We build machine tools and loading robots, and want a feed-drive motor made for us under contract.
It is a three-phase AC servo motor with a holding brake and an absolute encoder, driving the axis directly.

1. Volume: 20,000 motors a year.
2. Rating: 12 N m continuous at stall, 46 N m peak, 2.7 kW and 4,000 rpm. Our amplifier is 200 V class and gives at most 80 A crest.
3. Machine face: 130 mm square flange; pilot 110 h7, 3 mm high; four M8 bolts on a 145 mm circle, fitted and tightened from the motor's side.
4. Output: plain 20 h6 shaft, ending 43 mm in front of the face, with an M5 thread in its end.
5. Space: at most 310 mm behind the face. All connectors on one side, within 105 mm of the shaft's axis.
6. Mass: at most 17 kg, so that one fitter can lift it.
7. Shaft load: 686 N radial at the shaft's end together with 196 N axial either way, in any mounting position.
8. Brake: with power off it holds at least 12 N m, hot or cold. It must release on our 24 V supply when that is 10% low and the motor is hot.
9. Position: absolute, at least 1,000,000 counts a turn. Turns must still be counted with the machine off. The cabinet supplies 5 V, and 6 V from a backup cell.
10. Surroundings: IP65 against coolant, oil at the mounting face, 40 °C air, bolted to a metal machine.
11. Service: encoder and brake can be changed from behind, with the motor still on the machine.
12. The maker is a motor works that casts, stamps, moulds and winds. Its stamping presses reach 200 t and free one piece a stroke, and it has no labour for laying windings by hand.

# The design

**What the ratings ask for**

The hard cases are 12 N m at stall, where copper heats without pause, 46 N m from only 80 A crest, and 4,000 rpm on a 200 V supply. The shaft's worst load is 686 N at its tip. Bolts tightened from behind rule out a plain square body, so each corner needs a channel for a screw head and key.

**A body without a casing**

A sleeve round a round stack is the usual choice. With a 4 mm wall it occupies radii of 61 to 65 mm, where the tie bolts need to run, and it adds a 149 mm long bore and a joint for heat to cross. I make the lamination stack itself the outer wall: a cross 128 mm over its flats, with arms 85 mm wide. The corner reliefs leave the M8 bolts accessible. Windows outside the yoke remove iron that carries no useful flux.

Four M6 tie bolts clamp the stack between two A380 die castings. At 4 kN each and 60 mm from the axis, friction of 0.1 holds 4 × 4,000 × 0.1 × 0.06 = 96 N m, twice the peak torque. The price is that resin and paint must seal the sheets.

**Torque from iron, magnets and wire**

The motor has 12 teeth and eight poles. The rotor's active length is 136 mm in a 72 mm bore. With about 0.8 T in the gap, 12 coils × 64 turns × 0.866 × 0.8 T × 0.135 m × 0.0355 m × 4.7 A crest gives 12 N m, at 13.3 A a phase. In proportion, 80 A crest gives 51 N m; I expect about 47 once the iron saturates. A 100 mm core with the same coils would stop at about 35.

Separately wound teeth would be easy to fill, but there is no casing to hold them together. The stack stays whole and a needle winds it from the bore. One 0.75 mm wire needs a needle about 2.3 mm wide, and the slot's mouth and the lane between coils are 3 mm. Four coils in parallel make a phase.

Sixteen neodymium arcs lie in two rows, 7.5° apart. Twelve slots and eight poles cog every 15°, so the rows oppose each other. A 0.3 mm glass band holds the magnets and leaves 0.7 mm of air.

The stator has 292 sheets of 0.5 mm M400-50A, the rotor 272. Rotor sheets would fit in the stator sheet's waste, but the press frees one piece a stroke, so they get their own strip. The end plates are solid, so they are stainless 304, which keeps flux out of them.

**Heat and voltage**

A hot phase is estimated at 0.31 ohm: 3 × 13.3² × 0.31 = 165 W at stall. With iron, drag and the brake coil I allow 195 W at worst. If the mounted case sheds 3 W/K, it reaches 40 + 195/3 = 105 °C. The winding makes about 55 V per 1,000 rpm, or 220 V at full speed, so the amplifier must weaken the field above about 3,600 rpm.

**Shaft and bearings**

The shaft is 42CrMo4; its hardening under the seal isn't in the model yet. At its 20 mm step, 686 N on a 44 mm lever gives 38 MPa in bending; 46 N m gives 29 MPa in shear. With notch factors of about 1.7 and 1.4 at the 2 mm fillet, that makes √(65² + 3 × 41²) = 96 MPa, against an endurance limit of some 300 MPa.

A 6206 in front and a 6204 behind stand 192.6 mm apart. The front one carries 686 × 257.6/192.6 = 918 N. A bevelled circlip wedges its outer ring, which fixes the shaft lengthwise. The rear bearing floats against three nested wave washers of 90 N each. Their 270 N exceeds 196 N of thrust plus about 43 N of rotor weight, so the thrust on the front bearing does not reverse, with 31 N to spare, or 4 N if the washers are a tenth weak. At an equivalent 1.4 kN and a catalogue rating of 19.5 kN, the front bearing's basic life is about 11,000 h at 4,000 rpm.

**Brake behind the rear bearing**

Between front bearing and rotor, the brake could be reached only by stripping the motor. Behind the rear bearing it comes out after the cap and encoder.

Springs can come out a tenth weak or strong, and both ends count. Six that press with 710 N would hold only 11.2 N m if weak, and a hanging axis could sink; if strong, at 770 N, they would not release against the 740 N that a magnet 17.5 mm long pulls. So six springs of about 20 N/mm, squeezed 6.4 mm, press with about 780 N, and the magnet is 27.5 mm long, with twice the copper and no more heat.

Ground spacers set an air gap of 0.2 mm, 0.26 at most. The disc rubs on two faces at 35.6 mm. At the widest gap weak springs press with 694 N and hold 2 × 694 × 0.0356 × 0.25 = 12.4 N m even at a friction of 0.25; the phenolic lining should give 0.35, and 0.3 hot. Hot and at 21.6 V, the coil's 950 turns carry 0.585 A, or 555 ampere-turns. If the iron takes 175 of them, the other 380 pull about 1,000 N across the widest gap, against 850 N from strong springs. The magnet body is sintered iron; armature and fixed plate are stamped and ground.

**An encoder that is built on the bench**

A code disc straight on the motor shaft saves two bearings, but its alignment would depend on the whole motor. I give the encoder its own base, spindle and 688 bearings, and drive it through a cross-slide coupling. A chip reads a reflective glass disc. A small magnet in the spindle lets low-power latches count turns on the backup cell. The base is PPS-GF40, which keeps brake heat from the board.

**Keeping coolant out and leads in**

A 30 × 60 × 7 lip seal closes the front, its open side toward the machine's oil. Solid FKM gaskets seal the cap, power socket and signal socket. The PBT cap has eight screws, two on each arm, with pegs that limit the squeeze to 0.7 of 3 mm.

Power, brake and signal sockets sit on top. The 2 mm² power leads run through a window in the bulkhead and lie in loops beside the brake, long enough to crimp outside the housing. Earth runs from a bare spot face through the castings' turned faces and the stack's welds.

**How the volume shapes the pieces**

At 20,000 a year, castings, mouldings and progressive dies are justified. Cast walls carry draft, and only the working faces are machined. Each casting's spigot and bearing seat are turned in one chucking, because together they centre the rotor. The brake hub and spacers are sintered, the tie bolts headed and rolled, and the gaskets die-cut.

**Assembly and service**

Stack, weld and grind the stator, then insulate, wind and impregnate it. Build and balance the rotor and press it into the front shield's bearing. With the shaft held between centres against magnetic pull, lower the stator over it on guide rods. Add the rear housing and tie bolts, then the power socket, wave washers, brake, coupling, encoder and cap. The brake is energised while its spline is engaged. For service the last steps run backwards; a new encoder must be zeroed to the poles.

**Check against the brief**

1. Volume: the processes suit 20,000 a year; output and price are not costed.
2. Rating: 12 N m, about 47 N m peak, and 2.7 kW as 6.4 N m at 4,000 rpm, all by calculation; to be tested, with the heat balance. Neither torque is shown yet: the sum leaves out the 3% that the magnet rows' offset costs, and 47 N m is 2% over the need on a guess at saturation. A field calculation must settle both before release, or the core must grow. Full speed depends on field weakening.
3. Machine face: met. At the narrowest place, the front edge of the rear housing, a circle of 15.5 mm is clear round each bolt's axis, for a 13 mm head.
4. Output: met; 19.99 mm lies within 20 h6, the end is 43 mm in front of the face, and the M5 thread is 12.5 mm deep.
5. Space: met, 289 mm behind the face and 93.3 mm to the top of the power socket's cap.
6. Mass: the working figure is 14.4 kg and the pieces as drawn add up to about 15.7; both pass, to be weighed.
7. Shaft load: met by the figures above. Grease life at this temperature is to be tested.
8. Brake: holding and release pass by calculation across the usual spread of new springs; both are to be tested. At the widest gap and the lowest friction assumed, springs a tenth weak hold about 12.4 N m, a thin margin over 12; at the lining's 0.3 when hot it is 14.8. What the springs lose by relaxing in the heat has to be worked out before release. At that gap, hot and at 21.6 V, I estimate 1,000 N of pull against 850 N from springs a tenth strong. Little wear is allowed, so this is a holding brake and not a stopping brake.
9. Position: the chip's counts a turn aren't shown yet, and it must be chosen for 1,000,000 or more; resolution and turn counting are to be tested.
10. Surroundings: IP65 is to be tested. The uncased stack and the cap gasket between its screws are the weak places. A case at 105 °C also burns at a touch. A guard on the motor would hold its heat in and cover the bolts' channels, so a hot-surface sign is printed on the cap, and the fitting instructions must call for a machine cover wherever a hand can reach the motor, and for letting it cool before service. The hazard stays open until the buyer agrees to that cover.
11. Service: met for access from behind. A hanging axis must be propped before the brake comes out, and the shaft or the brake's disc must be turned a little to engage the spline again.
12. Maker's limits: met; one needle-laid wire, one piece a stroke from each die, and an estimated 172 t for the end plate's die.

design.py (build123d, millimetres) builds the pieces and their assembly, and ends with product, the parts list, where each made piece names the folder of its shop programs. Its other words: bodies: what moves as one, the first standing still; joins: how the copies of a body hold; joints: a tree, each at 0 in the pose drawn; after: joints that move first; flexible: thin and springy; stops: copies that meet at the end of a range; springs: their two ends; cables: drawn only; order: each copy with the way it comes from, and how far; show: about six seconds of the product at work; stands: false if it is held, hung or bolted down; mounted: what a wall, door or bench holds; in_place: wound, tied or threaded where it sits; carries: the load of its use; yearly: how many are made in a year; spec: the ratings, loads, sizes and flows of such a product; drives: what moves each axis; tools: tool points with their payload; tolerances: datums, sizes and fits that matter, by piece. Part 1 of 3:

FILE: design.py
"""AC servo motor, 130 mm flange, 12 N m, 4000 rpm, with spring brake and absolute encoder.

Pieces are drawn about the motor's axis: z runs toward the output end, y is up,
and the mounting face is z = 0.
"""

import math
from functools import cache

from build123d import *


# ---------------------------------------------------------------- outside
FLANGE = 130
FLANGE_T = 12
FLANGE_CORNER_D, FLANGE_CORNER_R = 170, 4
FLANGE_CHAMFER, FLANGE_ROUND = 0.8, 1  # its front and rear edges
BOLT_CIRCLE = 145
BOLT_HOLE = 11  # for M8 bolts with washers
PILOT_D = 109.98  # 110 h7
PILOT_H = 3
RECESS_D = 101
RECESS_FLOOR = -3
HALF = 64  # the stack, from the axis to a flat
ARM = 42.5  # half the width of an arm of the cross
ARM_R = 4
RELIEF_R = 6
STACK_FRONT = -51
STACK_REAR = -200
BODY_END = -254
CAP_END = -289
SHAFT_D = 19.99  # 20 h6
SHAFT_TIP = 43
COLLAR_Z = -1

# ---------------------------------------------------------------- castings
PROUD = 1  # a casting stands this much outside the stack at its parting
DRAFT = 1
WALL = 3
STOCK = 0.5
EAR_T, EAR_RIM = 8, 2.5  # the flange's corners are cored out behind a rim
GATE_STOCK = 0.8  # on the face that carries the gate
LEAD_IN = 0.5
FRONT_FLOOR, RECESS_WALL = -4, 5
BULKHEAD_FRONT = -217
BULKHEAD_REAR = -221
SPIGOT_L, SPIGOT_ROOT = 2, 0.5  # its shoulder stands back from the teeth
CHAMBER_R = 45  # between spigot and wall, where a casting is hollow
TIE_AT = (54, 27)
TIE_HOLE, TIE_WEB = 6.6, 10
TIE_L, TIE_SHANK, TIE_ROLLED, TIE_HEAD, TIE_KEY = 210, 5.35, 20, 10, 5  # M6, with the head of ISO 4762, drawn up to 4 kN
SPOT_D, TIE_SEAT = 11, BULKHEAD_REAR + 0.3  # spot faces, left bare, under the tie bolts and the earth lug
TIE_POST_Z = -23
TIE_THREAD = 14.5
TIE_DRILL = 18
DOWEL_R = 59.5
DOWEL_D, DOWEL_L, DOWEL_SUNK = 4, 12, 7  # ISO 2338
DOWEL_PILOT, DOWEL_SEAT = 3.8, 3.98
DOWEL_REAM, DOWEL_DRILL = 9, 9.5

# ---------------------------------------------------------------- bearings and seal
SEAL_D, SEAL_OD, SEAL_W = 30, 60, 7
SEAL_SEAT = -10.5
SEAL_RIBS, SEAL_RIB_W, SEAL_RIB_H = 4, 1.2, 3.5
FRONT_BORE, FRONT_OD, FRONT_W = 30, 62, 16  # bearing 6206
FRONT_BEARING_Z = -14
FRONT_LIP_D = 56
FRONT_RING_SEAT_D = FRONT_OD + 0.03  # the gap takes the retaining compound
BORE_CLIP_D, BORE_CLIP_T, BORE_CLIP_BEVEL = 64.8, 2, 15  # a bevelled circlip, which wedges the outer ring against the lip
BORE_CLIP_GROOVE, BORE_CLIP_RELIEF = 66.4, 0.3  # the groove begins under the ring, and the clip stays off its floor
SHAFT_CLIP_GROOVE, SHAFT_CLIP_SLOT, SHAFT_CLIP_T = 28.6, 1.6, 1.5  # DIN 471
REAR_BORE, REAR_OD, REAR_W = 20, 47, 14  # bearing 6204
WAVE_OD, WAVE_ID, WAVE_T, WAVE_H = 46.6, 39.2, 0.6, 2.2  # 3.9 high when free, 90 N
WAVES = 3  # nested: 270 N, more than the rated thrust and the rotor's weight together
BRAKE_SEAT = -225
REAR_BEARING_Z = BRAKE_SEAT + WAVE_H + (WAVES - 1) * WAVE_T + REAR_W
O_RING_CORD, O_RING_GROOVE, O_RING_SLOT = 1.5, 49.4, 2  # it keeps the sliding outer ring from creeping round when the seat is warm
O_RING_Z = REAR_BEARING_Z - REAR_W / 2
FRONT_SHOULDER = FRONT_BEARING_Z - FRONT_W

# ---------------------------------------------------------------- stator
SHEET = 0.5
STACK = STACK_FRONT - STACK_REAR
END_STRIP, END_T, END_EASE, END_CHAMFER = 1.9, 1.5, 0.3, 0.3  # the end plates are ground on the welded stack: 149 +-0.05, parallel within 0.03
STATOR_SHEETS = round((STACK - 2 * END_T) / SHEET)  # the die gauges the pile, and adds or drops sheets to suit the strip
SLOTS = 12
SLOT_ANGLE = 180 / SLOTS  # from a tooth to the next slot
STATOR_BORE = 72
SPIGOT_D = STATOR_BORE - 0.04
TOOTH = 9
SLOT_MOUTH, SLOT_NECK, SLOT_TOP, SLOT_FLOOR, SLOT_R = 3, 37.2, 38.4, 51.2, 0.8
YOKE = SLOT_FLOOR + 6
RIM = 2.3
WEB = 8
PIN_HOLE = 4.1
LINER_T, LINER_MOUTH = 0.5, 6
LINER_PLAY = 0.1  # all round, so that it slides past the sheets' edges; the resin fills it
LINING = LINER_PLAY + LINER_T
LINER_OVER = 2  # it stands out of the stack, for creepage
LINER_L = STACK + 2 * LINER_OVER
COIL_TURNS, COIL_WIRE = 64, 0.75  # a single wire, laid by a needle 2.3 wide
COIL_START, COIL_GAP = 39.2, SLOT_MOUTH / 2  # the needle's lane is as wide as the slot's mouth, down to its floor
INSULATOR_ID, INSULATOR_OD, INSULATOR_H, INSULATOR_WALL = 104, 107, 9, 1.5
STAR_R, JUMPER_RADII, JUMPER_Z = 40.5, (43, 45.5, 48), STACK_REAR - 15.3
SENSOR_ANGLE, SENSOR_Z, SENSOR_HOLE_R = -SLOT_ANGLE, STACK_REAR - LINER_OVER - 3, 55
GROMMET_HOLE, GROMMET_BORE, GROMMET_OD, GROMMET_PANEL = 6, 4, 9, 1.5
GROMMET_Z = BULKHEAD_FRONT - GROMMET_PANEL

# ---------------------------------------------------------------- rotor
POLES = 8
STAGGER = 7.5
PACK = 68
PACK_SHEETS = round(PACK / SHEET)
ROTOR_MID = (STACK_FRONT + STACK_REAR) / 2
CORE_R = 31.5
CORE_BORE = 37
NUB_W, NUB_H = 2.4, 0.8
LIGHT_HOLE, LIGHT_R = 7, 24.5
KEY_W, KEYWAY_DEPTH, TAB_W, TAB_H = 5, 2.5, 4.94, 2
MAGNET_W, MAGNET_T, MAGNET_EDGE = 21, 3.5, 1.2
MAGNET_PLAY = 0.2  # at each end, for its tolerance and the glue
MAGNET_L = PACK - 2 * MAGNET_PLAY
BAND_T = 0.3
BALANCE_OD, BALANCE_BORE, BALANCE_T = 68, 35, 3.04
SHAFT_REAR_D = 26
SHAFT_END = -236.5
END_THREAD, END_THREAD_L, END_DRILL_L, END_SEAT = 5, 12.5, 16, 6  # DIN 332 centre

# ---------------------------------------------------------------- brake
BRAKE_OD, BRAKE_ID, BRAKE_L = 100, 36, 27.5
PLATE_STRIP, PLATE_T, PLATE_ID = 4.76, 4.5, 38
ARMATURE_STRIP, ARMATURE_T = 6.35, 6
DISC_OD, DISC_T, LINING_ID, DISC_WEB = 78, 5, 64, 4.2
BRAKE_GAP = 0.2
GROUND_BAND, DISC_BAND = 0.01, 0.02  # plus or minus, on the faces that set the gap
DISC_Z = BRAKE_SEAT - PLATE_T
ARMATURE_Z = DISC_Z - DISC_T
POLE_Z = ARMATURE_Z - ARMATURE_T - BRAKE_GAP
BRAKE_END = POLE_Z - BRAKE_L
BRAKE_PITCH_R = 44
MOUNT_ANGLE, CLOSE_ANGLE, SPRING_ANGLE, EAR_ANGLE = 15, 75, 45, 30
PLATE_DOWEL_ANGLE, BASE_DOWEL_ANGLE = 285, 270  # they clock the brake on the housing, and the encoder on the brake
SPACER_OD, SPACER_L, NOTCH_W = 8, DISC_T + ARMATURE_T + BRAKE_GAP, 8.15
POCKET_ID, POCKET_OD, POCKET_L = 52, 76, 21
SPRINGS, SPRING_OD, SPRING_WIRE, SPRING_COILS, SPRING_FREE = 6, 7.5, 1.4, 8.5, 27.6
SPRING_POCKET, SPRING_L = 8.2, POCKET_L + BRAKE_GAP
MOUNT_SCREW_L, PLATE_SCREW_L, HEAD_POCKET = 40, 25, 7.5
MOUNT_SEAT = BULKHEAD_FRONT - MOUNT_SCREW_L
TERMINAL_R, TERMINAL_ANGLE, TERMINAL_HOLE = 33.5, 150, 7.2  # the coil's terminal passes straight through the pocket's floor
TERMINAL_D, TERMINAL_L, TERMINAL_BORE, TERMINAL_FLOOR, PLUG_GRIP = 7, 9.5, 5, 3.5, 5
HUB_BORE, HUB_L, HUB_ROOT, HUB_TIP, HUB_TEETH = 17, 13, 29, 34, 12
HUB_LEAD_IN, SPLINE_PLAY, SPLINE_MOUTH = 2.3, 0.06, 0.7  # the play on each flank makes half a degree of backlash
HUB_Z = -223.5
HUB_KEY_L, HUB_KEY_SUNK, HUB_KEYWAY = 10, 3, 2.3  # DIN 6885
M3_CLEAR, M4_CLEAR = 3.4, 4.5

# ---------------------------------------------------------------- encoder
COUPLING_D, COUPLING_BORE, COUPLING_T = 16.4, 7.6, 2.5  # the brake hub's bore centres it
TONGUE_W, TONGUE_H, TONGUE_SLIT, TONGUE_TAPER = 3.14, 3.1, 0.8, (0.3, 0.6)
CROSS_SLOT_W, CROSS_SLOT_L, CROSS_SLOT_MOUTH = 3.05, 3.2, 0.4
COUPLING_PLAY = 0.5  # on each face: room for the stack's tolerance, end play and heat
COUPLING_Z = SHAFT_END - COUPLING_PLAY
SPINDLE_Z = COUPLING_Z - COUPLING_T - COUPLING_PLAY
SMALL_BORE, SMALL_OD, SMALL_W = 8, 16, 5  # bearing 688
SMALL_WAVE_OD, SMALL_WAVE_ID, SMALL_WAVE_T, SMALL_WAVE_H = 15.6, 12.8, 0.2, 0.9  # between the outer rings; 1.9 high when free, 20 N
SMALL_SPAN = SMALL_W + SMALL_WAVE_H
SMALL_BEARING_Z = BRAKE_END + SMALL_SPAN + SMALL_W
BASE_D, BASE_T, BASE_LIP_D, BASE_PILOT_L, EAR_W = 56, 3, 13.5, 2.5, 11
EAR_THREAD, EAR_DRILL = 8.5, 11
GLASS_OD, GLASS_ID, GLASS_T, GLASS_Z, CODE_TRACK_R = 26, 12, 1, BRAKE_END - 4.8, 10.7
TURN_MAGNET_D, TURN_MAGNET_T, TURN_MAGNET_SEAT, TURN_MAGNET_SUNK, TURN_SENSOR_R = 5, 2, 5.1, 1.5, 6  # for counting turns on the backup cell
BOARD_D, BOARD_T, BOARD_Z, BOARD_HOLE = 58, 1.6, GLASS_Z - 3.5, 2.4
BOARD_PITCH_R, BOARD_ANGLE, BOARD_PILOT, BOARD_PILOT_L = 24, 30, 1.9, 5.6
SIGNAL_PLUG_AT, SENSOR_PLUG_AT = (0, 24), (24, -6.5)

# ---------------------------------------------------------------- cap and sockets
GASKET_T, GASKET_GAP = 2, 1.55  # solid rubber, squeezed by 22%
CAP_GASKET_T, CAP_GAP = 3, 2.3  # thicker, to follow the cap's rim between its screws
CAP_Z = BODY_END - CAP_GAP
CAP_FLANGE_Z = CAP_Z - 7
DOME_HALF, DOME_SIDE = 63.5, 24
CAP_SCREW_AT = (59.5, 38)  # a screw in both corners of each arm of the cross, so that the gasket can't lift one
CAP_PEG_D, CAP_PEG_SEAT, CAP_PEG_SUNK = 5.6, 6, 1.5
CAP_THREAD, CAP_DRILL = 9.5, 12
POWER_Z, POWER_PAD = -220, 64.2
POWER_W, POWER_D, POWER_H, POWER_SEAM, POWER_EARS = 56, 21, 27.5, 16.5, 76
POWER_LID, POWER_LID_STEP = 5, 0.5
POWER_FOOT, POWER_FOOT_T, POWER_SCREW_X = (76, 23), 3, 34
POWER_WINDOW, POWER_WINDOW_R, POWER_WINDOW_Y = (32, 12), 3.5, 56
POWER_THREAD, POWER_DRILL = 7.5, 9.5
PHASE_PINS, EARTH_PIN, PIN_TAIL = ((4, -2), (-4, -2), (-12, -2)), (12, -2), 1
EARTH_AT, EARTH_SEAT = (32, 46.5), BULKHEAD_REAR - 1
CATCH_W, CATCH_H, CATCH_L = 6, 0.8, 3  # the ramps on a socket that its plug latches on
BRAKE_SOCKET_X, BRAKE_SOCKET_Z, BRAKE_SOCKET_D, BRAKE_SOCKET_H = -22, -244, 17, 5
BRAKE_SOCKET_PAD, BRAKE_SOCKET_THREAD, BRAKE_SOCKET_BOSS, BRAKE_SOCKET_TAIL = 63.7, 10, 15, 6
BRAKE_LOCK, BRAKE_LOCK_L = 8, 4.5  # M8 x 1, for the plug's locking screw
SIGNAL_Z, SIGNAL_PAD = -275, 62.8
SIGNAL_FLAT, SIGNAL_FLAT_Z = (47, 20.5), -277.75  # it runs out through the cap's rear edge
SIGNAL_W, SIGNAL_D, SIGNAL_H = 30, 12, 7.5
SIGNAL_FOOT, SIGNAL_FOOT_T, SIGNAL_SCREW_X = (46, 14), 2, 18.5
SIGNAL_WINDOW, SIGNAL_PILOT, SIGNAL_PILOT_L = (18, 7), 1.9, 7.5
POWER_SEAL, SIGNAL_SEAL, SEAL_BULGE = (38, 18), (22.6, 11.6), 0.4  # each gasket lies in a recess of its socket's foot, which stands hard on the seat

UP = (Align.CENTER, Align.CENTER, Align.MIN)
DOWN = (Align.CENTER, Align.CENTER, Align.MAX)


# ================================================================ outlines
def polar(radius, angle):
    return radius * math.cos(math.radians(angle)), radius * math.sin(math.radians(angle))


def circle_of(radius, count, start=0):
    return [polar(radius, start + k * 360 / count) for k in range(count)]


def four(x, y):
    return [(x, y), (-x, y), (-x, -y), (x, -y)]


def swung(corners, angle):
    """Corners (x, y, radius) turned about the axis."""
    c, s = polar(1, angle)
    return [(x * c - y * s, x * s + y * c, r) for x, y, r in corners]


def all_round(corners, count):
    return [corner for k in range(count) for corner in swung(corners, k * 360 / count)]


def mirrored(corners):
    """The upper half of an outline, closed by its mirror image in the x axis."""
    return [(x, -y, r) for x, y, r in reversed(corners)] + corners


def rounded(corners):
    """A sketch from corners (x, y, radius)."""
    with BuildSketch() as outline:
        Polygon(*[corner[:2] for corner in corners], align=None)
        for radius in sorted({r for _, _, r in corners if r}):
            spots = [(x, y) for x, y, r in corners if r == radius]
            fillet([v for v in outline.vertices() if any(math.dist((v.X, v.Y), s) < 1e-4 for s in spots)], radius)
    return outline.sketch


def section(profile):
    """A half section (radius, z), to be revolved about z."""
    with BuildSketch(Plane.XZ) as half:
        with BuildLine():
            Polyline(*profile, close=True)
        make_face()
    return half.sketch


def ring(outer_d, inner_d, height):
    with BuildPart() as tube:
        with BuildSketch():
            Circle(outer_d / 2)
            Circle(inner_d / 2, mode=Mode.SUBTRACT)
        extrude(amount=height)
    return tube.part


def lean(height, angle):
    return abs(height) * math.tan(math.radians(angle))


def cross(grow=0.0, relieve=0.0):
    """The body's section, grown or shrunk from that of the stack; its corner reliefs may be set further in."""
    half, arm, corner = HALF + grow, ARM + grow - relieve, max(ARM_R + grow, 3)
    return all_round([(half, arm, corner), (arm, arm, RELIEF_R - grow), (arm, half, corner)], 4)


def drafted(corners, z_from, z_to, angle):
    """A prism that narrows from one height toward the other."""
    with BuildPart() as prism:
        with BuildSketch(Plane.XY.offset(z_from)):
            add(rounded(corners))
        extrude(amount=z_to - z_from, dir=(0, 0, 1))
        draft(prism.faces().filter_by(Axis.Z, reverse=True), Plane.XY.offset(z_from), math.copysign(angle, z_to - z_from))
    return prism.part


def block(x0, y0, x1, y1, radius, inner=None):
    """Corners of a rounded rectangle; the first corner may have a radius of its own."""
    corners = [(x0, y0, inner or radius), (x1, y0, radius), (x1, y1, radius), (x0, y1, radius)]
    return corners if (x1 - x0) * (y1 - y0) > 0 else corners[::-1]


def centred(size, radius):
    return block(-size[0] / 2, -size[1] / 2, size[0] / 2, size[1] / 2, radius)


def tie_posts():
    (x, y), reach = TIE_AT, 6.5
    post = mirrored([(HALF - 0.5, reach, 1.5), (x - reach, reach, reach - 0.2)])
    return [[(sx * a, b + sy * y, r) for a, b, r in post[::-sx]] for sx, sy in four(1, 1)]


CAP_SCREWS = [(x, y) for x, y, _ in all_round(mirrored([(*CAP_SCREW_AT, 0)]), 4)]


def cap_posts():
    (x, y), reach = CAP_SCREW_AT, 4.7
    post = block(x - reach, y - reach, HALF - 0.5, ARM - 0.5, 3.5, reach - 0.2)
    return [swung(side, angle) for angle in range(0, 360, 90) for side in (post, mirrored(post)[:len(post)])]


def dowel_post():
    return block(-4.8, -DOWEL_R + 4.8, 4.8, -HALF + 0.5, 3)


def spigot(face, way):
    """The turned end of a casting, from outside in: the face on the stack, and the spigot in its bore."""
    root, tip, radius = face - way * SPIGOT_ROOT, face + way * SPIGOT_L, SPIGOT_D / 2
    return [(FLANGE_CORNER_D / 2 - 5, face), (CHAMBER_R, face), (CHAMBER_R, root), (radius, root), (radius, tip - way * LEAD_IN), (radius - LEAD_IN, tip)]


def drilled(d, depth, thread=0.0, thread_depth=0.0):
    """A blind hole from z = 0 down, with its 140 degree point; a thread or reamed length is drawn at full size."""
    mouth = [(thread / 2, 0), (thread / 2, -thread_depth), (d / 2, -thread_depth)] if thread else [(d / 2, 0)]
    with BuildPart() as hole:
        revolve(section([(0, 0), *mouth, (d / 2, -depth), (0, -depth - lean(d / 2, 20))]), Axis.Z)
    return hole.part


def facing_back(x, y, z):
    return Location((x, y, z), (180, 0, 0))


def on_top(x, y, z):
    """A place on top of the motor: its z points up, its y to the rear."""
    return Location((x, y, z), (-90, 0, 0))


# ================================================================ front shield
FRONT_FACE_CUT = [  # mounting face, pilot and rim
    (FLANGE_CORNER_D / 2 + 1, 0), (PILOT_D / 2, 0), (PILOT_D / 2, PILOT_H - LEAD_IN), (PILOT_D / 2 - LEAD_IN, PILOT_H), (RECESS_D / 2, PILOT_H),
]
SEAL_CUT = [(SEAL_OD / 2 + 0.3, RECESS_FLOOR), (SEAL_OD / 2, RECESS_FLOOR - 0.8), (SEAL_OD / 2, SEAL_SEAT), (FRONT_LIP_D / 2, SEAL_SEAT)]
FRONT_SPIGOT_CUT = spigot(STACK_FRONT, -1)
FRONT_RELIEF_D, FRONT_RELIEF_Z = 65, -38
FRONT_BORE_CUT = [
    (FRONT_RELIEF_D / 2, STACK_FRONT - SPIGOT_L), (FRONT_RELIEF_D / 2, FRONT_RELIEF_Z - 2.5), (FRONT_RING_SEAT_D / 2, FRONT_RELIEF_Z),
    (FRONT_RING_SEAT_D / 2, FRONT_BEARING_Z), (FRONT_LIP_D / 2, FRONT_BEARING_Z), (FRONT_LIP_D / 2, SEAL_SEAT),
]
FRONT_CORE_Z = (SEAL_SEAT + FRONT_BEARING_Z) / 2  # where the two cores meet


def clip_bevel(radius):
    """How far the circlip's bevel, and the groove's flank that it wedges on, lie behind the bearing."""
    return BORE_CLIP_T - lean(radius - FRONT_RING_SEAT_D / 2, BORE_CLIP_BEVEL)


BORE_CLIP_CUT = [
    (FRONT_RING_SEAT_D / 2, FRONT_SHOULDER + BORE_CLIP_RELIEF), (BORE_CLIP_GROOVE / 2, FRONT_SHOULDER + BORE_CLIP_RELIEF),
    (BORE_CLIP_GROOVE / 2, FRONT_SHOULDER - clip_bevel(BORE_CLIP_GROOVE / 2)), (FRONT_RING_SEAT_D / 2, FRONT_SHOULDER - BORE_CLIP_T),
]


def flange_outline():
    with BuildSketch() as flange:
        Rectangle(FLANGE, FLANGE)
        Circle(FLANGE_CORNER_D / 2, mode=Mode.INTERSECT)
        fillet(flange.vertices(), FLANGE_CORNER_R)
    return flange.sketch


def flange_chamfer():
    with BuildPart() as edge:
        Cylinder(FLANGE_CORNER_D, FLANGE_CHAMFER, align=DOWN)
        with BuildSketch(Plane.XY.offset(-FLANGE_CHAMFER)):
            add(flange_outline())
        extrude(amount=FLANGE_CHAMFER, taper=45, mode=Mode.SUBTRACT)
    return edge.part


@cache
def front_shield_casting():
    back, tip, crest = STACK_FRONT - STOCK, STACK_FRONT - SPIGOT_L - STOCK, PILOT_H + STOCK
    hub_r, seat_r, lip_r, seal_r = SPIGOT_D / 2 + STOCK, FRONT_OD / 2 - 0.3, FRONT_LIP_D / 2 - STOCK, SEAL_OD / 2 - 0.3
    with BuildPart() as casting:
        with BuildSketch(Plane.XY.offset(-FLANGE_T)):
            add(flange_outline())
        extrude(amount=FLANGE_T + GATE_STOCK)
        draft(casting.faces().filter_by(Axis.Z, reverse=True), Plane.XY.offset(GATE_STOCK), -DRAFT)
        fillet(casting.edges().group_by(Axis.Z)[0], FLANGE_ROUND)
        with BuildSketch(Plane.XY.offset(-FLANGE_T)):
            offset(flange_outline(), -EAR_RIM)
        extrude(amount=FLANGE_T - EAR_T, taper=5, mode=Mode.SUBTRACT)
        add(drafted(cross(PROUD, PROUD), GATE_STOCK, back, DRAFT))  # the reliefs leave 17.8 round each bolt, for its washer
        revolve(section([(0, 0), (PILOT_D / 2 + STOCK + 0.2, 0), (PILOT_D / 2 + STOCK, crest), (0, crest)]), Axis.Z)
        room = drafted(cross(-WALL, PROUD), back, FRONT_FLOOR, 1.3)
        add(room.fillet(1.5, room.edges().group_by(Axis.Z)[-1]), mode=Mode.SUBTRACT)
        under = RECESS_FLOOR - RECESS_WALL
        root_r = hub_r + lean(tip - under, 1.4)
        revolve(section([
            (0, FRONT_FLOOR + 1), (PILOT_D / 2 + 1, FRONT_FLOOR + 1), (RECESS_D / 2, under), (root_r + 1.5, under), (root_r, under - 1.5), (hub_r, tip), (0, tip),
        ]), Axis.Z)
        for post in tie_posts():  # they bear on the stack's webs
            add(drafted(post, FRONT_FLOOR + 1, back, DRAFT))
        add(drafted(dowel_post(), FRONT_FLOOR + 1, back, 1.4))
        for angle in range(45, 360, 90):  # a rib toward each mounting bolt
            add(drafted(swung(block(hub_r - 2, -2.2, HALF - 2.5 - PROUD, 2.2, 1), angle), FRONT_FLOOR + 1, FRONT_SHOULDER, 2))
        revolve(section([
            (0, crest), (RECESS_D / 2 + 0.1, crest), (RECESS_D / 2 - 0.9, RECESS_FLOOR + 1.5), (RECESS_D / 2 - 2.4, RECESS_FLOOR), (seal_r, RECESS_FLOOR),
            (seal_r - 0.4, SEAL_SEAT + STOCK), (lip_r, SEAL_SEAT + STOCK), (lip_r - 0.2, FRONT_CORE_Z), (lip_r, FRONT_BEARING_Z - STOCK),
            (seat_r - 0.6, FRONT_BEARING_Z - STOCK), (seat_r, FRONT_RELIEF_Z), (FRONT_RELIEF_D / 2 - 0.8, FRONT_RELIEF_Z - 2.5), (FRONT_RELIEF_D / 2 - 0.4, tip), (0, tip),
        ]), Axis.Z, mode=Mode.SUBTRACT)
        with Locations(*[(x, y, GATE_STOCK) for x, y in circle_of(BOLT_CIRCLE / 2, 4, 45)]):
            Cone(BOLT_HOLE / 2 - 0.2, BOLT_HOLE / 2 - 0.7, FLANGE_T + GATE_STOCK, align=DOWN, mode=Mode.SUBTRACT)
        with Locations(*[(x, y, TIE_POST_Z) for x, y in four(*TIE_AT)]):
            Cone(2.4, 1.7, TIE_DRILL, align=UP, mode=Mode.SUBTRACT)
            Cone(TIE_HOLE / 2 + 0.5, TIE_HOLE / 2, TIE_POST_Z - back, align=DOWN, mode=Mode.SUBTRACT)
    return casting.part


def make_front_shield():
    far = FLANGE_CORNER_D / 2 + 1
    with BuildPart() as shield:
        add(front_shield_casting())
        revolve(section([*FRONT_FACE_CUT, (0, PILOT_H), (0, PILOT_H + 1), (far, PILOT_H + 1)]), Axis.Z, mode=Mode.SUBTRACT)
        revolve(section([(0, RECESS_FLOOR), *SEAL_CUT, (0, SEAL_SEAT)]), Axis.Z, mode=Mode.SUBTRACT)
        tip = STACK_FRONT - SPIGOT_L
        revolve(section([*FRONT_SPIGOT_CUT, *FRONT_BORE_CUT, (0, SEAL_SEAT), (0, tip - 1), (far, tip - 1)]), Axis.Z, mode=Mode.SUBTRACT)
        revolve(section(BORE_CLIP_CUT), Axis.Z, mode=Mode.SUBTRACT)
        add(flange_chamfer(), mode=Mode.SUBTRACT)
        with PolarLocations(BOLT_CIRCLE / 2, 4, 45):
            Cylinder(BOLT_HOLE / 2, FLANGE_T, align=DOWN, mode=Mode.SUBTRACT)
            Cone(BOLT_HOLE / 2, BOLT_HOLE / 2 + LEAD_IN, LEAD_IN, align=DOWN, mode=Mode.SUBTRACT)
        with Locations(*[facing_back(x, y, TIE_POST_Z) for x, y in four(*TIE_AT)]):
            add(drilled(5, TIE_DRILL, 6, TIE_THREAD), mode=Mode.SUBTRACT)
        with Locations(facing_back(0, -DOWEL_R, STACK_FRONT)):
            add(drilled(DOWEL_PILOT, DOWEL_DRILL, DOWEL_SEAT, DOWEL_REAM), mode=Mode.SUBTRACT)
    return shield.part


# ================================================================ rear housing
REAR_PARTING = STACK_REAR + GATE_STOCK
REAR_HUB_Z = REAR_BEARING_Z + 1
REAR_SPIGOT_CUT = spigot(STACK_REAR, 1)
REAR_SEAT_D = REAR_OD + 0.02  # the outer ring slides
REAR_BORE_CUT = [(REAR_SEAT_D / 2 + 0.8, REAR_HUB_Z), (REAR_SEAT_D / 2, REAR_HUB_Z - 0.8), (REAR_SEAT_D / 2, BRAKE_SEAT - 1)]
LEAD_WINDOW = block(-27, 42, 21, POWER_WINDOW_Y + 1.5, 3.5)
PLATE_DOWEL_AT, BASE_DOWEL_AT = polar(BRAKE_PITCH_R, PLATE_DOWEL_ANGLE), polar(BRAKE_PITCH_R, BASE_DOWEL_ANGLE)


@cache
def rear_housing_casting():
    back, tip, seat = BODY_END - STOCK, STACK_REAR + SPIGOT_L + STOCK, BRAKE_SEAT - STOCK
    ring_r, hub_r, bore_r = SPIGOT_D / 2 + STOCK, REAR_OD / 2 + 3.5, REAR_OD / 2 - 0.3
    with BuildPart() as casting:
        add(drafted(cross(PROUD), REAR_PARTING, back, DRAFT))
        room = drafted(cross(-WALL), REAR_PARTING, BULKHEAD_FRONT, 2.5)
        add(room.fillet(1.5, room.edges().group_by(Axis.Z)[0]), mode=Mode.SUBTRACT)
        room = drafted(cross(-WALL), back, BULKHEAD_REAR, 1.7)
        add(room.fillet(1.2, room.edges().group_by(Axis.Z)[-1]), mode=Mode.SUBTRACT)
        inside = BULKHEAD_FRONT - 1
        revolve(section([
            (ring_r + 2.8, inside), (ring_r + 0.7, BULKHEAD_FRONT + 1.2), (ring_r, tip), (ring_r - 3.2, tip), (ring_r - 4, BULKHEAD_FRONT + 1), (ring_r - 5, BULKHEAD_FRONT),
            (hub_r + 1.5, BULKHEAD_FRONT), (hub_r + 0.5, BULKHEAD_FRONT + 1), (hub_r, REAR_HUB_Z), (0, REAR_HUB_Z), (0, seat), (hub_r, seat),
            (hub_r + 0.3, BULKHEAD_REAR - 1), (hub_r + 2.3, BULKHEAD_REAR + 1),
        ]), Axis.Z)
        for post in tie_posts():
            add(drafted(post, inside, REAR_PARTING, 2.5))
        add(drafted(dowel_post(), inside, REAR_PARTING, 2.5))
        for post in cap_posts():
            add(drafted(post, BULKHEAD_REAR + 1, back, DRAFT))
        boss = block(BRAKE_SOCKET_X - BRAKE_SOCKET_BOSS / 2, BRAKE_SOCKET_PAD - BRAKE_SOCKET_TAIL, BRAKE_SOCKET_X + BRAKE_SOCKET_BOSS / 2, HALF - 1, 1.5)
        add(drafted(boss, BULKHEAD_REAR + 1, back, DRAFT))
        for way in (1, -1):  # pads for the power socket's screws
            for z in (POWER_Z + 3.5, POWER_Z - 3.2):
                add(drafted(block(way * POWER_SCREW_X - 4, POWER_PAD - POWER_DRILL - 2, way * POWER_SCREW_X + 4, HALF - 1, 2), POWER_Z, z, 5))
        for angle in range(45, 360, 90):  # ribs that centre the brake
            add(drafted(swung(block(BRAKE_OD / 2 - 1.5, -2.5, HALF - 2.5, 2.5, 1.5), angle), BULKHEAD_REAR + 1, BODY_END + 4.8, 1.8))
        with Locations(*[(x, y, BULKHEAD_REAR + 1) for x, y in [*circle_of(BRAKE_PITCH_R, 3, MOUNT_ANGLE), PLATE_DOWEL_AT]]):
            Cone(4.5, 5, BULKHEAD_REAR + 1 - seat, align=DOWN)
        with Locations((*EARTH_AT, inside)):
            Cone(4.5, 4, 5, align=UP)
            Cone(4.3, 4.8, inside - EARTH_SEAT + STOCK, align=DOWN)
        revolve(section([(0, REAR_HUB_Z), (bore_r, REAR_HUB_Z), (bore_r - 0.4, BULKHEAD_FRONT), (bore_r, seat), (0, seat)]), Axis.Z, mode=Mode.SUBTRACT)
        add(drafted(LEAD_WINDOW, BULKHEAD_REAR, BULKHEAD_FRONT, 5), mode=Mode.SUBTRACT)
        with Locations((*polar(SENSOR_HOLE_R, SENSOR_ANGLE), GROMMET_Z)):
            Cone(GROMMET_HOLE / 2 - 0.3, GROMMET_HOLE / 2 - 0.5, GROMMET_PANEL, align=UP, mode=Mode.SUBTRACT)
            Cone(GROMMET_OD / 2 + 0.8, GROMMET_OD / 2 + 0.5, GROMMET_Z - BULKHEAD_REAR, align=DOWN, mode=Mode.SUBTRACT)
        with Locations(*[(x, y, REAR_PARTING) for x, y in four(*TIE_AT)]):
            Cone(TIE_HOLE / 2 - 1, TIE_HOLE / 2 - 0.2, REAR_PARTING - BULKHEAD_REAR, align=DOWN, mode=Mode.SUBTRACT)
    return casting.part


def make_rear_housing():
    tip, far = STACK_REAR + SPIGOT_L, FLANGE_CORNER_D / 2
    with BuildPart() as housing:
        add(rear_housing_casting())
        revolve(section([*REAR_SPIGOT_CUT, (0, tip), (0, tip + 1), (far, tip + 1)]), Axis.Z, mode=Mode.SUBTRACT)
        revolve(section([(0, REAR_HUB_Z), *REAR_BORE_CUT, (0, BRAKE_SEAT - 1)]), Axis.Z, mode=Mode.SUBTRACT)
        with Locations((0, 0, O_RING_Z)):
            Cylinder(O_RING_GROOVE / 2, O_RING_SLOT, mode=Mode.SUBTRACT)
        with Locations((0, 0, BODY_END)):
            Cylinder(far, 1, align=DOWN, mode=Mode.SUBTRACT)
        with Locations((0, 0, BRAKE_SEAT)):
            Cylinder(BRAKE_OD / 2, BRAKE_SEAT - BODY_END, align=DOWN, mode=Mode.SUBTRACT)
        with Locations(*[(x, y, STACK_REAR) for x, y in four(*TIE_AT)]):
            Cylinder(TIE_HOLE / 2, STACK_REAR - BULKHEAD_REAR, align=DOWN, mode=Mode.SUBTRACT)
        with Locations(*[(x, y, TIE_SEAT) for x, y in four(*TIE_AT)], (*EARTH_AT, EARTH_SEAT)):
            Cylinder(SPOT_D / 2, WALL, align=DOWN, mode=Mode.SUBTRACT)
        with Locations((*PLATE_DOWEL_AT, BRAKE_SEAT)):
            Cylinder(DOWEL_SEAT / 2, BULKHEAD_FRONT - BRAKE_SEAT, align=UP, mode=Mode.SUBTRACT)
        with Locations((*polar(SENSOR_HOLE_R, SENSOR_ANGLE), BULKHEAD_REAR)):
            Cylinder(GROMMET_HOLE / 2, BULKHEAD_FRONT - BULKHEAD_REAR, align=UP, mode=Mode.SUBTRACT)
        with Locations((0, -DOWEL_R, STACK_REAR)):
            add(drilled(DOWEL_PILOT, DOWEL_DRILL, DOWEL_SEAT, DOWEL_REAM), mode=Mode.SUBTRACT)
        with Locations(*[(x, y, BRAKE_SEAT) for x, y in [*circle_of(BRAKE_PITCH_R, 3, MOUNT_ANGLE), EARTH_AT]]):
            Cylinder(4 / 2, 13, align=UP, mode=Mode.SUBTRACT)
        with Locations(*[facing_back(x, y, BODY_END) for x, y in CAP_SCREWS]):
            add(drilled(2.5, CAP_DRILL, 3, CAP_THREAD), mode=Mode.SUBTRACT)
            Cylinder(CAP_PEG_SEAT / 2, CAP_PEG_SUNK, align=DOWN, mode=Mode.SUBTRACT)
        with Locations(on_top(0, POWER_PAD, POWER_Z)):
            Box(FLANGE, POWER_FOOT[1] + 1, 2, align=UP, mode=Mode.SUBTRACT)
            with Locations((POWER_SCREW_X, 0), (-POWER_SCREW_X, 0)):
                add(drilled(2.5, POWER_DRILL, 3, POWER_THREAD), mode=Mode.SUBTRACT)
        with BuildSketch(Plane(on_top(0, POWER_WINDOW_Y, POWER_Z))):
            RectangleRounded(*POWER_WINDOW, POWER_WINDOW_R)
        extrude(amount=POWER_PAD - POWER_WINDOW_Y, mode=Mode.SUBTRACT)
        with Locations(on_top(BRAKE_SOCKET_X, BRAKE_SOCKET_PAD, BRAKE_SOCKET_Z)):
            Cylinder(BRAKE_SOCKET_D / 2 + 0.5, 2, align=UP, mode=Mode.SUBTRACT)
            Cylinder(BRAKE_SOCKET_THREAD / 2, BRAKE_SOCKET_TAIL + 1, align=DOWN, mode=Mode.SUBTRACT)
    return housing.part


TIE_BOLT_HEAD = [(TIE_SHANK / 2, -0.3), (TIE_SHANK / 2 + 0.3, 0), (TIE_HEAD / 2 - 0.3, 0), (TIE_HEAD / 2, 0.3), (TIE_HEAD / 2, 5.5), (TIE_HEAD / 2 - 0.5, 6), (0, 6)]
TIE_SOCKET = 3.3


def make_tie_bolt():
    with BuildPart() as bolt:
        revolve(section([(0, -TIE_L), (6 / 2, -TIE_L), (6 / 2, TIE_ROLLED - TIE_L), (TIE_SHANK / 2, TIE_ROLLED - TIE_L), *TIE_BOLT_HEAD]), Axis.Z)
        with BuildSketch(bolt.faces().sort_by(Axis.Z)[-1]):
            RegularPolygon(TIE_KEY / 2, 6, major_radius=False)
        extrude(amount=-TIE_SOCKET, mode=Mode.SUBTRACT)
    return bolt.part


# ================================================================ stator
def flank(x, inset=0.0):
    """Half the width of a slot that lies along x."""
    return lean(x, SLOT_ANGLE) - (TOOTH / 2 + inset) / math.cos(math.radians(SLOT_ANGLE))


def stator_slots():
    half = [(SLOT_FLOOR, flank(SLOT_FLOOR), SLOT_R), (SLOT_TOP, flank(SLOT_TOP), 0.3), (SLOT_NECK, SLOT_MOUTH / 2, 0.3), (STATOR_BORE / 2 - 1, SLOT_MOUTH / 2, 0.3)]
    return [swung(mirrored(half), SLOT_ANGLE * (2 * k + 1)) for k in range(SLOTS)]


def stator_windows():
    """Windows outside the yoke, where no flux runs; on the left and right a web between them carries each tie bolt."""
    c, s = polar(1, SLOT_ANGLE)
    diagonal, gap = YOKE * math.sqrt(2), RIM * math.sqrt(2)
    window = [
        ((YOKE - s * WEB / 2) / c, WEB / 2, 1), (HALF - RIM, WEB / 2, 1), (HALF - RIM, ARM - RIM, 1.5), (ARM - RIM + gap, ARM - RIM, 1),
        ((diagonal + gap) / 2, (diagonal - gap) / 2, 1), (*polar(YOKE / c, 2 * SLOT_ANGLE), 5),
    ]
    low, high = TIE_AT[1] - TIE_WEB / 2, TIE_AT[1] + TIE_WEB / 2
    below = [*window[:2], (HALF - RIM, low, 1), ((YOKE - s * low) / c, low, 1)]
    above = [(diagonal - high, high, 1), (HALF - RIM, high, 1), *window[2:5]]
    placed = [(below, 0), (above, 0), (window, 90)]
    return [swung(side, angle + half_turn) for shape, angle in placed for half_turn in (0, 180) for side in (shape, mirrored(shape)[:len(shape)])]


def make_stator_sheet():
    with BuildPart() as sheet:
        with BuildSketch():
            add(rounded(cross()))
            Circle(STATOR_BORE / 2, mode=Mode.SUBTRACT)
            for opening in stator_slots() + stator_windows():
                add(rounded(opening), mode=Mode.SUBTRACT)
            with PolarLocations(DOWEL_R, 4):
                Circle(PIN_HOLE / 2, mode=Mode.SUBTRACT)
            with Locations(*four(*TIE_AT)):
                Circle(TIE_HOLE / 2, mode=Mode.SUBTRACT)
        extrude(amount=SHEET)
    return sheet.part


def end_slots():
    """Open toward the bore, and eased round the liners."""
    floor, mouth = SLOT_FLOOR + END_EASE, STATOR_BORE / 2 - 3
    half = [(floor, flank(floor, -END_EASE), SLOT_R + END_EASE), (mouth, flank(mouth, -END_EASE), 1)]
    return [swung(mirrored(half), SLOT_ANGLE * (2 * k + 1)) for k in range(SLOTS)]


END_BORE_CUT = [(STATOR_BORE / 2, 0), (STATOR_BORE / 2, END_T - END_CHAMFER), (STATOR_BORE / 2 + END_CHAMFER, END_T)]


def make_stator_end_plate():
    """It shuts the sheets' windows; its bare face and its bore, ground in one holding of the stack, take a casting.

    Its fingers hold the teeth down. Being solid, it is of non-magnetic steel, so that the flux stays in the sheets.
    """
    with BuildPart() as plate:
        with BuildSketch():
            add(rounded(cross()))
            for slot in end_slots():
                add(rounded(slot), mode=Mode.SUBTRACT)
            with PolarLocations(DOWEL_R, 4):
                Circle(PIN_HOLE / 2, mode=Mode.SUBTRACT)
            with Locations(*four(*TIE_AT)):
                Circle(TIE_HOLE / 2, mode=Mode.SUBTRACT)
        extrude(amount=END_T)
        chamfer(plate.faces().sort_by(Axis.Z)[-1].outer_wire().edges(), END_CHAMFER)  # this edge stands proud of the front shield in the corner reliefs
        revolve(section([(0, 0), *END_BORE_CUT, (0, END_T)]), Axis.Z, mode=Mode.SUBTRACT)
    return plate.part


def liner_outline():
    """It lines floor and flanks, and its lips turn in under the teeth's tips."""
    def skin(inset):
        floor, top = SLOT_FLOOR - inset, SLOT_TOP + inset
        return [(floor, flank(floor, inset), SLOT_R - inset), (top, flank(top, inset), SLOT_R - inset), (top, LINER_MOUTH / 2, 0)]

    half = skin(LINER_PLAY) + skin(LINING)[::-1]
    return half + mirrored(half)[:6]


def make_slot_liner():
    with BuildPart() as liner:
        extrude(rounded(liner_outline()), LINER_L, dir=(0, 0, 1))
    return liner.part


SADDLE = TOOTH / 2 - 0.15  # between the liners' ends
SADDLE_H = LINER_OVER + TOOTH / 2 + LINING - 0.05


def saddle_hollows():
    with BuildPart() as hollows:
        with PolarLocations(0, SLOTS):
            add(drafted(block(COIL_START + 0.8, -2.8, INSULATOR_ID / 2 - 0.5, 2.8, 1.8), 0, SADDLE_H - INSULATOR_WALL - 0.5, 12))
    return hollows.part


def make_end_insulator():
    """A ring with a saddle and a lip for each tooth's end turns."""
    inner, outer, slope = INSULATOR_ID / 2, INSULATOR_OD / 2, lean(INSULATOR_H, DRAFT)
    with BuildPart() as tooth:
        with BuildSketch(Plane.YZ.offset(COIL_START - 1)):
            with BuildLine():
                ThreePointArc((-SADDLE, SADDLE_H - SADDLE), (0, SADDLE_H), (SADDLE, SADDLE_H - SADDLE))
                Polyline((-SADDLE, SADDLE_H - SADDLE), (-SADDLE, 0), (SADDLE, 0), (SADDLE, SADDLE_H - SADDLE))
            make_face()
        extrude(amount=inner + 0.8 - (COIL_START - 1))
        add(drafted(block(COIL_START - 1.8, -SADDLE, COIL_START - 0.2, SADDLE, 0.5), 0, INSULATOR_H, DRAFT))
    with BuildPart() as insulator:
        revolve(section([(inner, 0), (outer, 0), (outer - slope, INSULATOR_H), (inner + slope, INSULATOR_H)]), Axis.Z)
        with PolarLocations(0, SLOTS):
            add(tooth.part)
        add(saddle_hollows(), mode=Mode.SUBTRACT)
    return insulator.part


@cache
def make_stator_coil():
    """Needle-wound in layers round a tooth that lies along x; each side stays out of the lane in the middle of its slot."""
    floor, side = SLOT_FLOOR - LINING - 0.05, TOOTH / 2 + LINING
    c, s = polar(1, SLOT_ANGLE)
    bundle = [(COIL_START, side, 1), ((floor - s * side) / c, side, 1), swung([(floor, -COIL_GAP, 1)], SLOT_ANGLE)[0], (COIL_START, lean(COIL_START, SLOT_ANGLE) - COIL_GAP / c, 1)]
    with BuildPart() as coil:
        for z, way in ((LINER_L / 2, 1), (-LINER_L / 2, -1)):
            with BuildSketch(Plane.XY.offset(z) if way > 0 else Plane.XY.offset(z).rotated((180, 0, 0)).shift_origin((0, 0, z))) as start:
                add(rounded(bundle))
            revolve(axis=Axis((0, 0, z), (1, 0, 0)), revolution_arc=180)
            extrude(start.sketch, LINER_L, dir=(0, 0, -way))
    return coil.part


def make_thermistor():
    """A sleeved bead, bedded in resin between two coil heads."""
    with BuildPart() as bead:
        with Locations(Location((44, 0, 0), (0, 90, 0))):
            Cylinder(2.2, 7)
        for way in (1, -1):
            add(make_stator_coil().moved(Location((0, 0, ROTOR_MID - SENSOR_Z), way * SLOT_ANGLE)), mode=Mode.SUBTRACT)
    return bead.part


# ================================================================ rotor
CORE_FRONT, CORE_REAR = ROTOR_MID + PACK, ROTOR_MID - PACK
CORE_SEAT_D = CORE_BORE - 0.06  # the gap takes the retaining compound
BALANCE_SEAT_D = BALANCE_BORE + 0.07  # still tight when the stainless plate is hot
FRONT_SEAT_D, REAR_JOURNAL_D, HUB_SEAT_D = FRONT_BORE + 0.01, REAR_BORE + 0.01, HUB_BORE + 0.03
TRACK_D = SEAL_D - 0.02
ROOT_R = 2
KEYWAY_FRONT = CORE_FRONT + KEY_W / 2
HUB_KEY_Z = HUB_Z - HUB_L / 2
SHAFT_CLIP_Z = FRONT_BEARING_Z + SHAFT_CLIP_SLOT
SHAFT_FRONT = [  # (radius, z), from the tip to the core
    (SHAFT_D / 2 - 1, SHAFT_TIP), (SHAFT_D / 2, SHAFT_TIP - 1), (SHAFT_D / 2, COLLAR_Z), (TRACK_D / 2 - 0.6, COLLAR_Z), (TRACK_D / 2, COLLAR_Z - 1.5),
    (TRACK_D / 2, SHAFT_CLIP_Z - 0.8), (FRONT_SEAT_D / 2, SHAFT_CLIP_Z - 0.8), (FRONT_SEAT_D / 2, FRONT_SHOULDER), (BALANCE_BORE / 2 - 0.1, FRONT_SHOULDER),
    (BALANCE_BORE / 2 - 0.1, CORE_FRONT + 5), (BALANCE_SEAT_D / 2, CORE_FRONT + 4), (BALANCE_SEAT_D / 2, CORE_FRONT), (CORE_SEAT_D / 2, CORE_FRONT),
]

SHAFT_REAR = [  # from the rear end to the core
    (HUB_SEAT_D / 2 - LEAD_IN, SHAFT_END), (HUB_SEAT_D / 2, SHAFT_END + 1), (HUB_SEAT_D / 2, HUB_Z), (REAR_JOURNAL_D / 2 - LEAD_IN, HUB_Z), (REAR_JOURNAL_D / 2, HUB_Z + 0.7),
    (REAR_JOURNAL_D / 2, REAR_BEARING_Z), (SHAFT_REAR_D / 2, REAR_BEARING_Z), (SHAFT_REAR_D / 2, CORE_REAR - 4), (BALANCE_SEAT_D / 2 - LEAD_IN, CORE_REAR - 4),
    (BALANCE_SEAT_D / 2, CORE_REAR - 3), (BALANCE_SEAT_D / 2, CORE_REAR), (CORE_SEAT_D / 2 - 0.3, CORE_REAR), (CORE_SEAT_D / 2, CORE_REAR + 0.5),
]
RELIEF_W, RELIEF_DEPTH = 0.9, 0.25  # run-outs for the grinding wheel
SHAFT_GROOVES = [  # (diameter, front z, width)
    (SHAFT_CLIP_GROOVE, SHAFT_CLIP_Z, SHAFT_CLIP_SLOT),
    (FRONT_BORE - 2 * RELIEF_DEPTH, FRONT_SHOULDER + RELIEF_W, RELIEF_W),
    (BALANCE_BORE - 2 * RELIEF_DEPTH, CORE_FRONT + RELIEF_W, RELIEF_W),
    (BALANCE_BORE - 2 * RELIEF_DEPTH, CORE_REAR, RELIEF_W),
    (REAR_BORE - 2 * RELIEF_DEPTH, REAR_BEARING_Z, RELIEF_W),
    (HUB_BORE - 2 * RELIEF_DEPTH, HUB_Z, RELIEF_W),
]
KEYWAY_END = CORE_REAR - 4 - KEY_W


def make_shaft():
    with BuildPart() as shaft:
        revolve(section([(0, SHAFT_TIP), *SHAFT_FRONT, *reversed(SHAFT_REAR), (0, SHAFT_END)]), Axis.Z)
        fillet(shaft.edges().filter_by(GeomType.CIRCLE).filter_by_position(Axis.Z, COLLAR_Z, COLLAR_Z).sort_by(SortBy.RADIUS)[0], ROOT_R)
        for diameter, z, width in SHAFT_GROOVES:
            with Locations((0, 0, z - width)):
                add(ring(diameter + 2, diameter, width), mode=Mode.SUBTRACT)
        with Locations((0, 0, SHAFT_TIP)):
            add(drilled(4.2, END_DRILL_L, END_THREAD, END_THREAD_L), mode=Mode.SUBTRACT)
            Cone(0, END_SEAT / 2, lean(END_SEAT / 2, 60), align=DOWN, mode=Mode.SUBTRACT)
        with Locations(facing_back(0, 0, SHAFT_END)):
            Cone(0, END_SEAT / 2, lean(END_SEAT / 2, 60), align=DOWN, mode=Mode.SUBTRACT)
            Box(CORE_BORE, CROSS_SLOT_W, CROSS_SLOT_L, align=DOWN, mode=Mode.SUBTRACT)
        with BuildSketch(Plane(on_top(0, CORE_BORE / 2 - KEYWAY_DEPTH, (KEYWAY_FRONT + KEYWAY_END) / 2))):
            SlotOverall(KEYWAY_FRONT - KEYWAY_END, KEY_W, rotation=90)
        with BuildSketch(Plane(on_top(0, HUB_BORE / 2 - HUB_KEY_SUNK, HUB_KEY_Z))):
            SlotOverall(HUB_KEY_L, KEY_W, rotation=90)
        extrude(amount=KEY_W, mode=Mode.SUBTRACT)
    return shaft.part


def rotor_outline():
    """Eight seats for the magnets, with a nub between each two; the first seat lies half the stagger off the x axis."""
    seat = math.degrees(math.asin(MAGNET_W / 2 / CORE_R))
    nub = 180 / POLES
    c, s = polar(1, nub - seat)
    foot = (CORE_R - s * NUB_W / 2) / c
    side = [(foot, -NUB_W / 2, 0), (CORE_R + NUB_H, -NUB_W / 2, 0.3), (CORE_R + NUB_H, NUB_W / 2, 0.3), (foot, NUB_W / 2, 0)]
    pole = [(CORE_R / math.cos(math.radians(seat)), 0, CORE_R), *swung(side, nub)]
    return swung(all_round(pole, POLES), STAGGER / 2)


def rotor_holes():
    return circle_of(LIGHT_R, POLES, STAGGER / 2)


def make_rotor_sheet():
    with BuildPart() as sheet:
        with BuildSketch():
            add(rounded(rotor_outline()))
            Circle(CORE_BORE / 2, mode=Mode.SUBTRACT)
            with Locations((0, CORE_BORE / 2)):
                RectangleRounded(TAB_W, 2 * TAB_H, 0.4)  # the tab that keys it to the shaft
            with Locations(*rotor_holes()):
                Circle(LIGHT_HOLE / 2, mode=Mode.SUBTRACT)
        extrude(amount=SHEET)
    return sheet.part


def make_magnet():
    foot, half = math.sqrt(CORE_R**2 - (MAGNET_W / 2) ** 2), MAGNET_W / 2
    with BuildPart() as magnet:
        with BuildSketch():
            with BuildLine():
                ThreePointArc((foot, -half), (CORE_R, 0), (foot, half))
                ThreePointArc((foot + MAGNET_EDGE, -half), (CORE_R + MAGNET_T, 0), (foot + MAGNET_EDGE, half))
                Line((foot, half), (foot + MAGNET_EDGE, half))
                Line((foot, -half), (foot + MAGNET_EDGE, -half))
            make_face()
        extrude(amount=MAGNET_L)
    return magnet.part


def make_magnet_band():
    return ring(2 * (CORE_R + MAGNET_T + BAND_T), 2 * (CORE_R + MAGNET_T), 2 * PACK)


def make_balance_plate():
    with BuildPart() as plate:
        with BuildSketch():
            Circle(BALANCE_OD / 2)
            Circle(BALANCE_BORE / 2, mode=Mode.SUBTRACT)
        extrude(amount=BALANCE_T)
    return plate.part


# ================================================================ brake
BRAKE_BODY_D, BRAKE_CHAMFER = BRAKE_OD - 0.06, 0.3
TERMINAL_AT, TERMINAL_Z = polar(TERMINAL_R, TERMINAL_ANGLE), POLE_Z - POCKET_L


def brake_body_blank(stock=0.0):
    """As pressed and sintered: the pole faces are z = 0, and the body lies behind them."""
    with BuildPart() as blank:
        with BuildSketch(Plane.XY.offset(stock)):
            Circle(BRAKE_BODY_D / 2 + stock)
            Circle(BRAKE_ID / 2 - stock, mode=Mode.SUBTRACT)
        extrude(amount=-BRAKE_L - 2 * stock)
        extrude(brake_pockets(), POCKET_L, both=True, mode=Mode.SUBTRACT)
    return blank.part


def brake_pockets():
    with BuildSketch() as pockets:
        Circle(POCKET_OD / 2)
        Circle(POCKET_ID / 2, mode=Mode.SUBTRACT)
        with PolarLocations(BRAKE_PITCH_R, SPRINGS, SPRING_ANGLE):
            Circle(SPRING_POCKET / 2)
    return pockets.sketch


def make_brake_body():
    with BuildPart() as body:
        add(brake_body_blank())
        rims = body.edges().filter_by(GeomType.CIRCLE).filter_by(lambda edge: round(2 * edge.radius) in (BRAKE_ID, BRAKE_OD))
        chamfer(rims, BRAKE_CHAMFER)
        with PolarLocations(BRAKE_PITCH_R, 3, CLOSE_ANGLE):
            Cylinder(4 / 2, BRAKE_L, align=DOWN, mode=Mode.SUBTRACT)
        with Locations(*[facing_back(x, y, -BRAKE_L) for x, y in circle_of(BRAKE_PITCH_R, 3, MOUNT_ANGLE)]):
            Cylinder(M4_CLEAR / 2, BRAKE_L, align=DOWN, mode=Mode.SUBTRACT)
            Cylinder(HEAD_POCKET / 2, MOUNT_SEAT - BRAKE_END, align=DOWN, mode=Mode.SUBTRACT)
        with Locations(*[facing_back(x, y, -BRAKE_L) for x, y in circle_of(BRAKE_PITCH_R, 4, EAR_ANGLE)]):
            add(drilled(3.3, EAR_DRILL, 4, EAR_THREAD), mode=Mode.SUBTRACT)
        with Locations(facing_back(*BASE_DOWEL_AT, -BRAKE_L)):
            add(drilled(DOWEL_PILOT, DOWEL_DRILL, DOWEL_SEAT, DOWEL_REAM), mode=Mode.SUBTRACT)
        with Locations(TERMINAL_AT):
            Cylinder(TERMINAL_HOLE / 2, BRAKE_L, align=DOWN, mode=Mode.SUBTRACT)
    return body.part


def make_brake_coil():
    return ring(POCKET_OD - 0.4, POCKET_ID + 0.4, POCKET_L - 0.8)


BRAKE_PINS = [(-1.3, 0), (1.3, 0)]
NOTCH_Z, NOTCH_DEPTH = TERMINAL_L - 1.2, 0.4


def keyed_round(diameter):
    with BuildSketch() as keyed:
        Circle(diameter / 2)
        with Locations((0, 1 - diameter / 2)):
            Rectangle(diameter, diameter, align=(Align.CENTER, Align.MAX), mode=Mode.SUBTRACT)
    return keyed.sketch


def make_brake_terminal():
    """A keyed socket on the back of the coil, with a notch for its plug's latch."""
    with BuildPart() as terminal:
        Cylinder(TERMINAL_D / 2, TERMINAL_L, align=UP)
        chamfer(terminal.edges().group_by(Axis.Z)[-1], 0.3)
        with BuildSketch(Plane.XY.offset(TERMINAL_FLOOR)):
            add(keyed_round(TERMINAL_BORE))
        extrude(amount=TERMINAL_L, mode=Mode.SUBTRACT)
        with Locations((0, TERMINAL_D / 2, NOTCH_Z)):
            Box(TERMINAL_D, 2 * NOTCH_DEPTH, 1.5, align=DOWN, mode=Mode.SUBTRACT)
        with Locations(*BRAKE_PINS):
            Hole(0.5)
    return terminal.part


def make_terminal_pin():
    return pin(1, 0, TERMINAL_L - 1.5)


def make_brake_plug():
    rim, end = TERMINAL_D / 2, TERMINAL_L + PLUG_GRIP
    latch = [
        (rim - 1, end), (rim + 0.8, end), (rim + 0.8, NOTCH_Z - 1.3), (rim + 0.1, NOTCH_Z - 1.3), (rim - NOTCH_DEPTH, NOTCH_Z - 0.3), (rim - NOTCH_DEPTH, NOTCH_Z),
        (rim + 0.1, NOTCH_Z), (rim + 0.1, end - 1), (rim - 1, end - 1),
    ]
    with BuildPart() as plug:
        with BuildSketch(Plane.XY.offset(TERMINAL_L)):
            add(keyed_round(TERMINAL_BORE - 0.1))
        extrude(amount=TERMINAL_FLOOR + 0.2 - TERMINAL_L)
        chamfer(plug.edges().group_by(Axis.Z)[0], 0.3)
        with Locations((0, 0, TERMINAL_L)):
            Cylinder(rim - 0.3, PLUG_GRIP, align=UP)
        with BuildSketch(Plane.YZ):
            Polygon(*latch[::-1], align=None)
        extrude(amount=1.2, both=True)
        with Locations(*BRAKE_PINS):
            Cylinder(0.5, TERMINAL_L, align=UP, mode=Mode.SUBTRACT)
    return plug.part


def make_brake_spring():
    return ring(SPRING_OD, SPRING_OD - 2 * SPRING_WIRE, SPRING_L)


def make_brake_spacer():
    return ring(SPACER_OD, M4_CLEAR, SPACER_L)


ARMATURE_OD, ARMATURE_ID, PLATE_OD = BRAKE_OD - 1, BRAKE_ID + 0.5, BRAKE_OD - 0.3


def make_armature():
    with BuildPart() as armature:
        with BuildSketch():
            Circle(ARMATURE_OD / 2)
            Circle(ARMATURE_ID / 2, mode=Mode.SUBTRACT)
            with PolarLocations(BRAKE_PITCH_R + NOTCH_W / 2, 6, MOUNT_ANGLE):  # it slides on the spacers, which take its torque
                SlotCenterToCenter(NOTCH_W, NOTCH_W, mode=Mode.SUBTRACT)
        extrude(amount=-ARMATURE_T)
    return armature.part


COUNTERSINK_D = 9


def make_brake_plate():
    with BuildPart() as plate:
        with BuildSketch():
            Circle(PLATE_OD / 2)
            Circle(PLATE_ID / 2, mode=Mode.SUBTRACT)
            with PolarLocations(BRAKE_PITCH_R, 6, MOUNT_ANGLE):
                Circle(M4_CLEAR / 2, mode=Mode.SUBTRACT)
            with Locations(PLATE_DOWEL_AT):
                Circle(PIN_HOLE / 2, mode=Mode.SUBTRACT)
        extrude(amount=-PLATE_T)
        with PolarLocations(BRAKE_PITCH_R, 3, CLOSE_ANGLE):
            Cone(0, COUNTERSINK_D / 2, COUNTERSINK_D / 2, align=DOWN, mode=Mode.SUBTRACT)
    return plate.part


def hub_teeth(play=0.0):
    """The spline's outline, with the same play all round."""
    with BuildSketch() as teeth:
        add(rounded(all_round(mirrored([(HUB_TIP / 2, 1.4, 0.6), (HUB_ROOT / 2, 2.2, 0.6)]), HUB_TEETH)))
        if play:
            offset(amount=play)
    return teeth.sketch


def hub_bore(diameter):
    with BuildSketch() as bore:
        Circle(diameter / 2)
        Rectangle(KEY_W + 0.03, HUB_BORE / 2 + HUB_KEYWAY, align=(Align.CENTER, Align.MIN))
    return bore.sketch
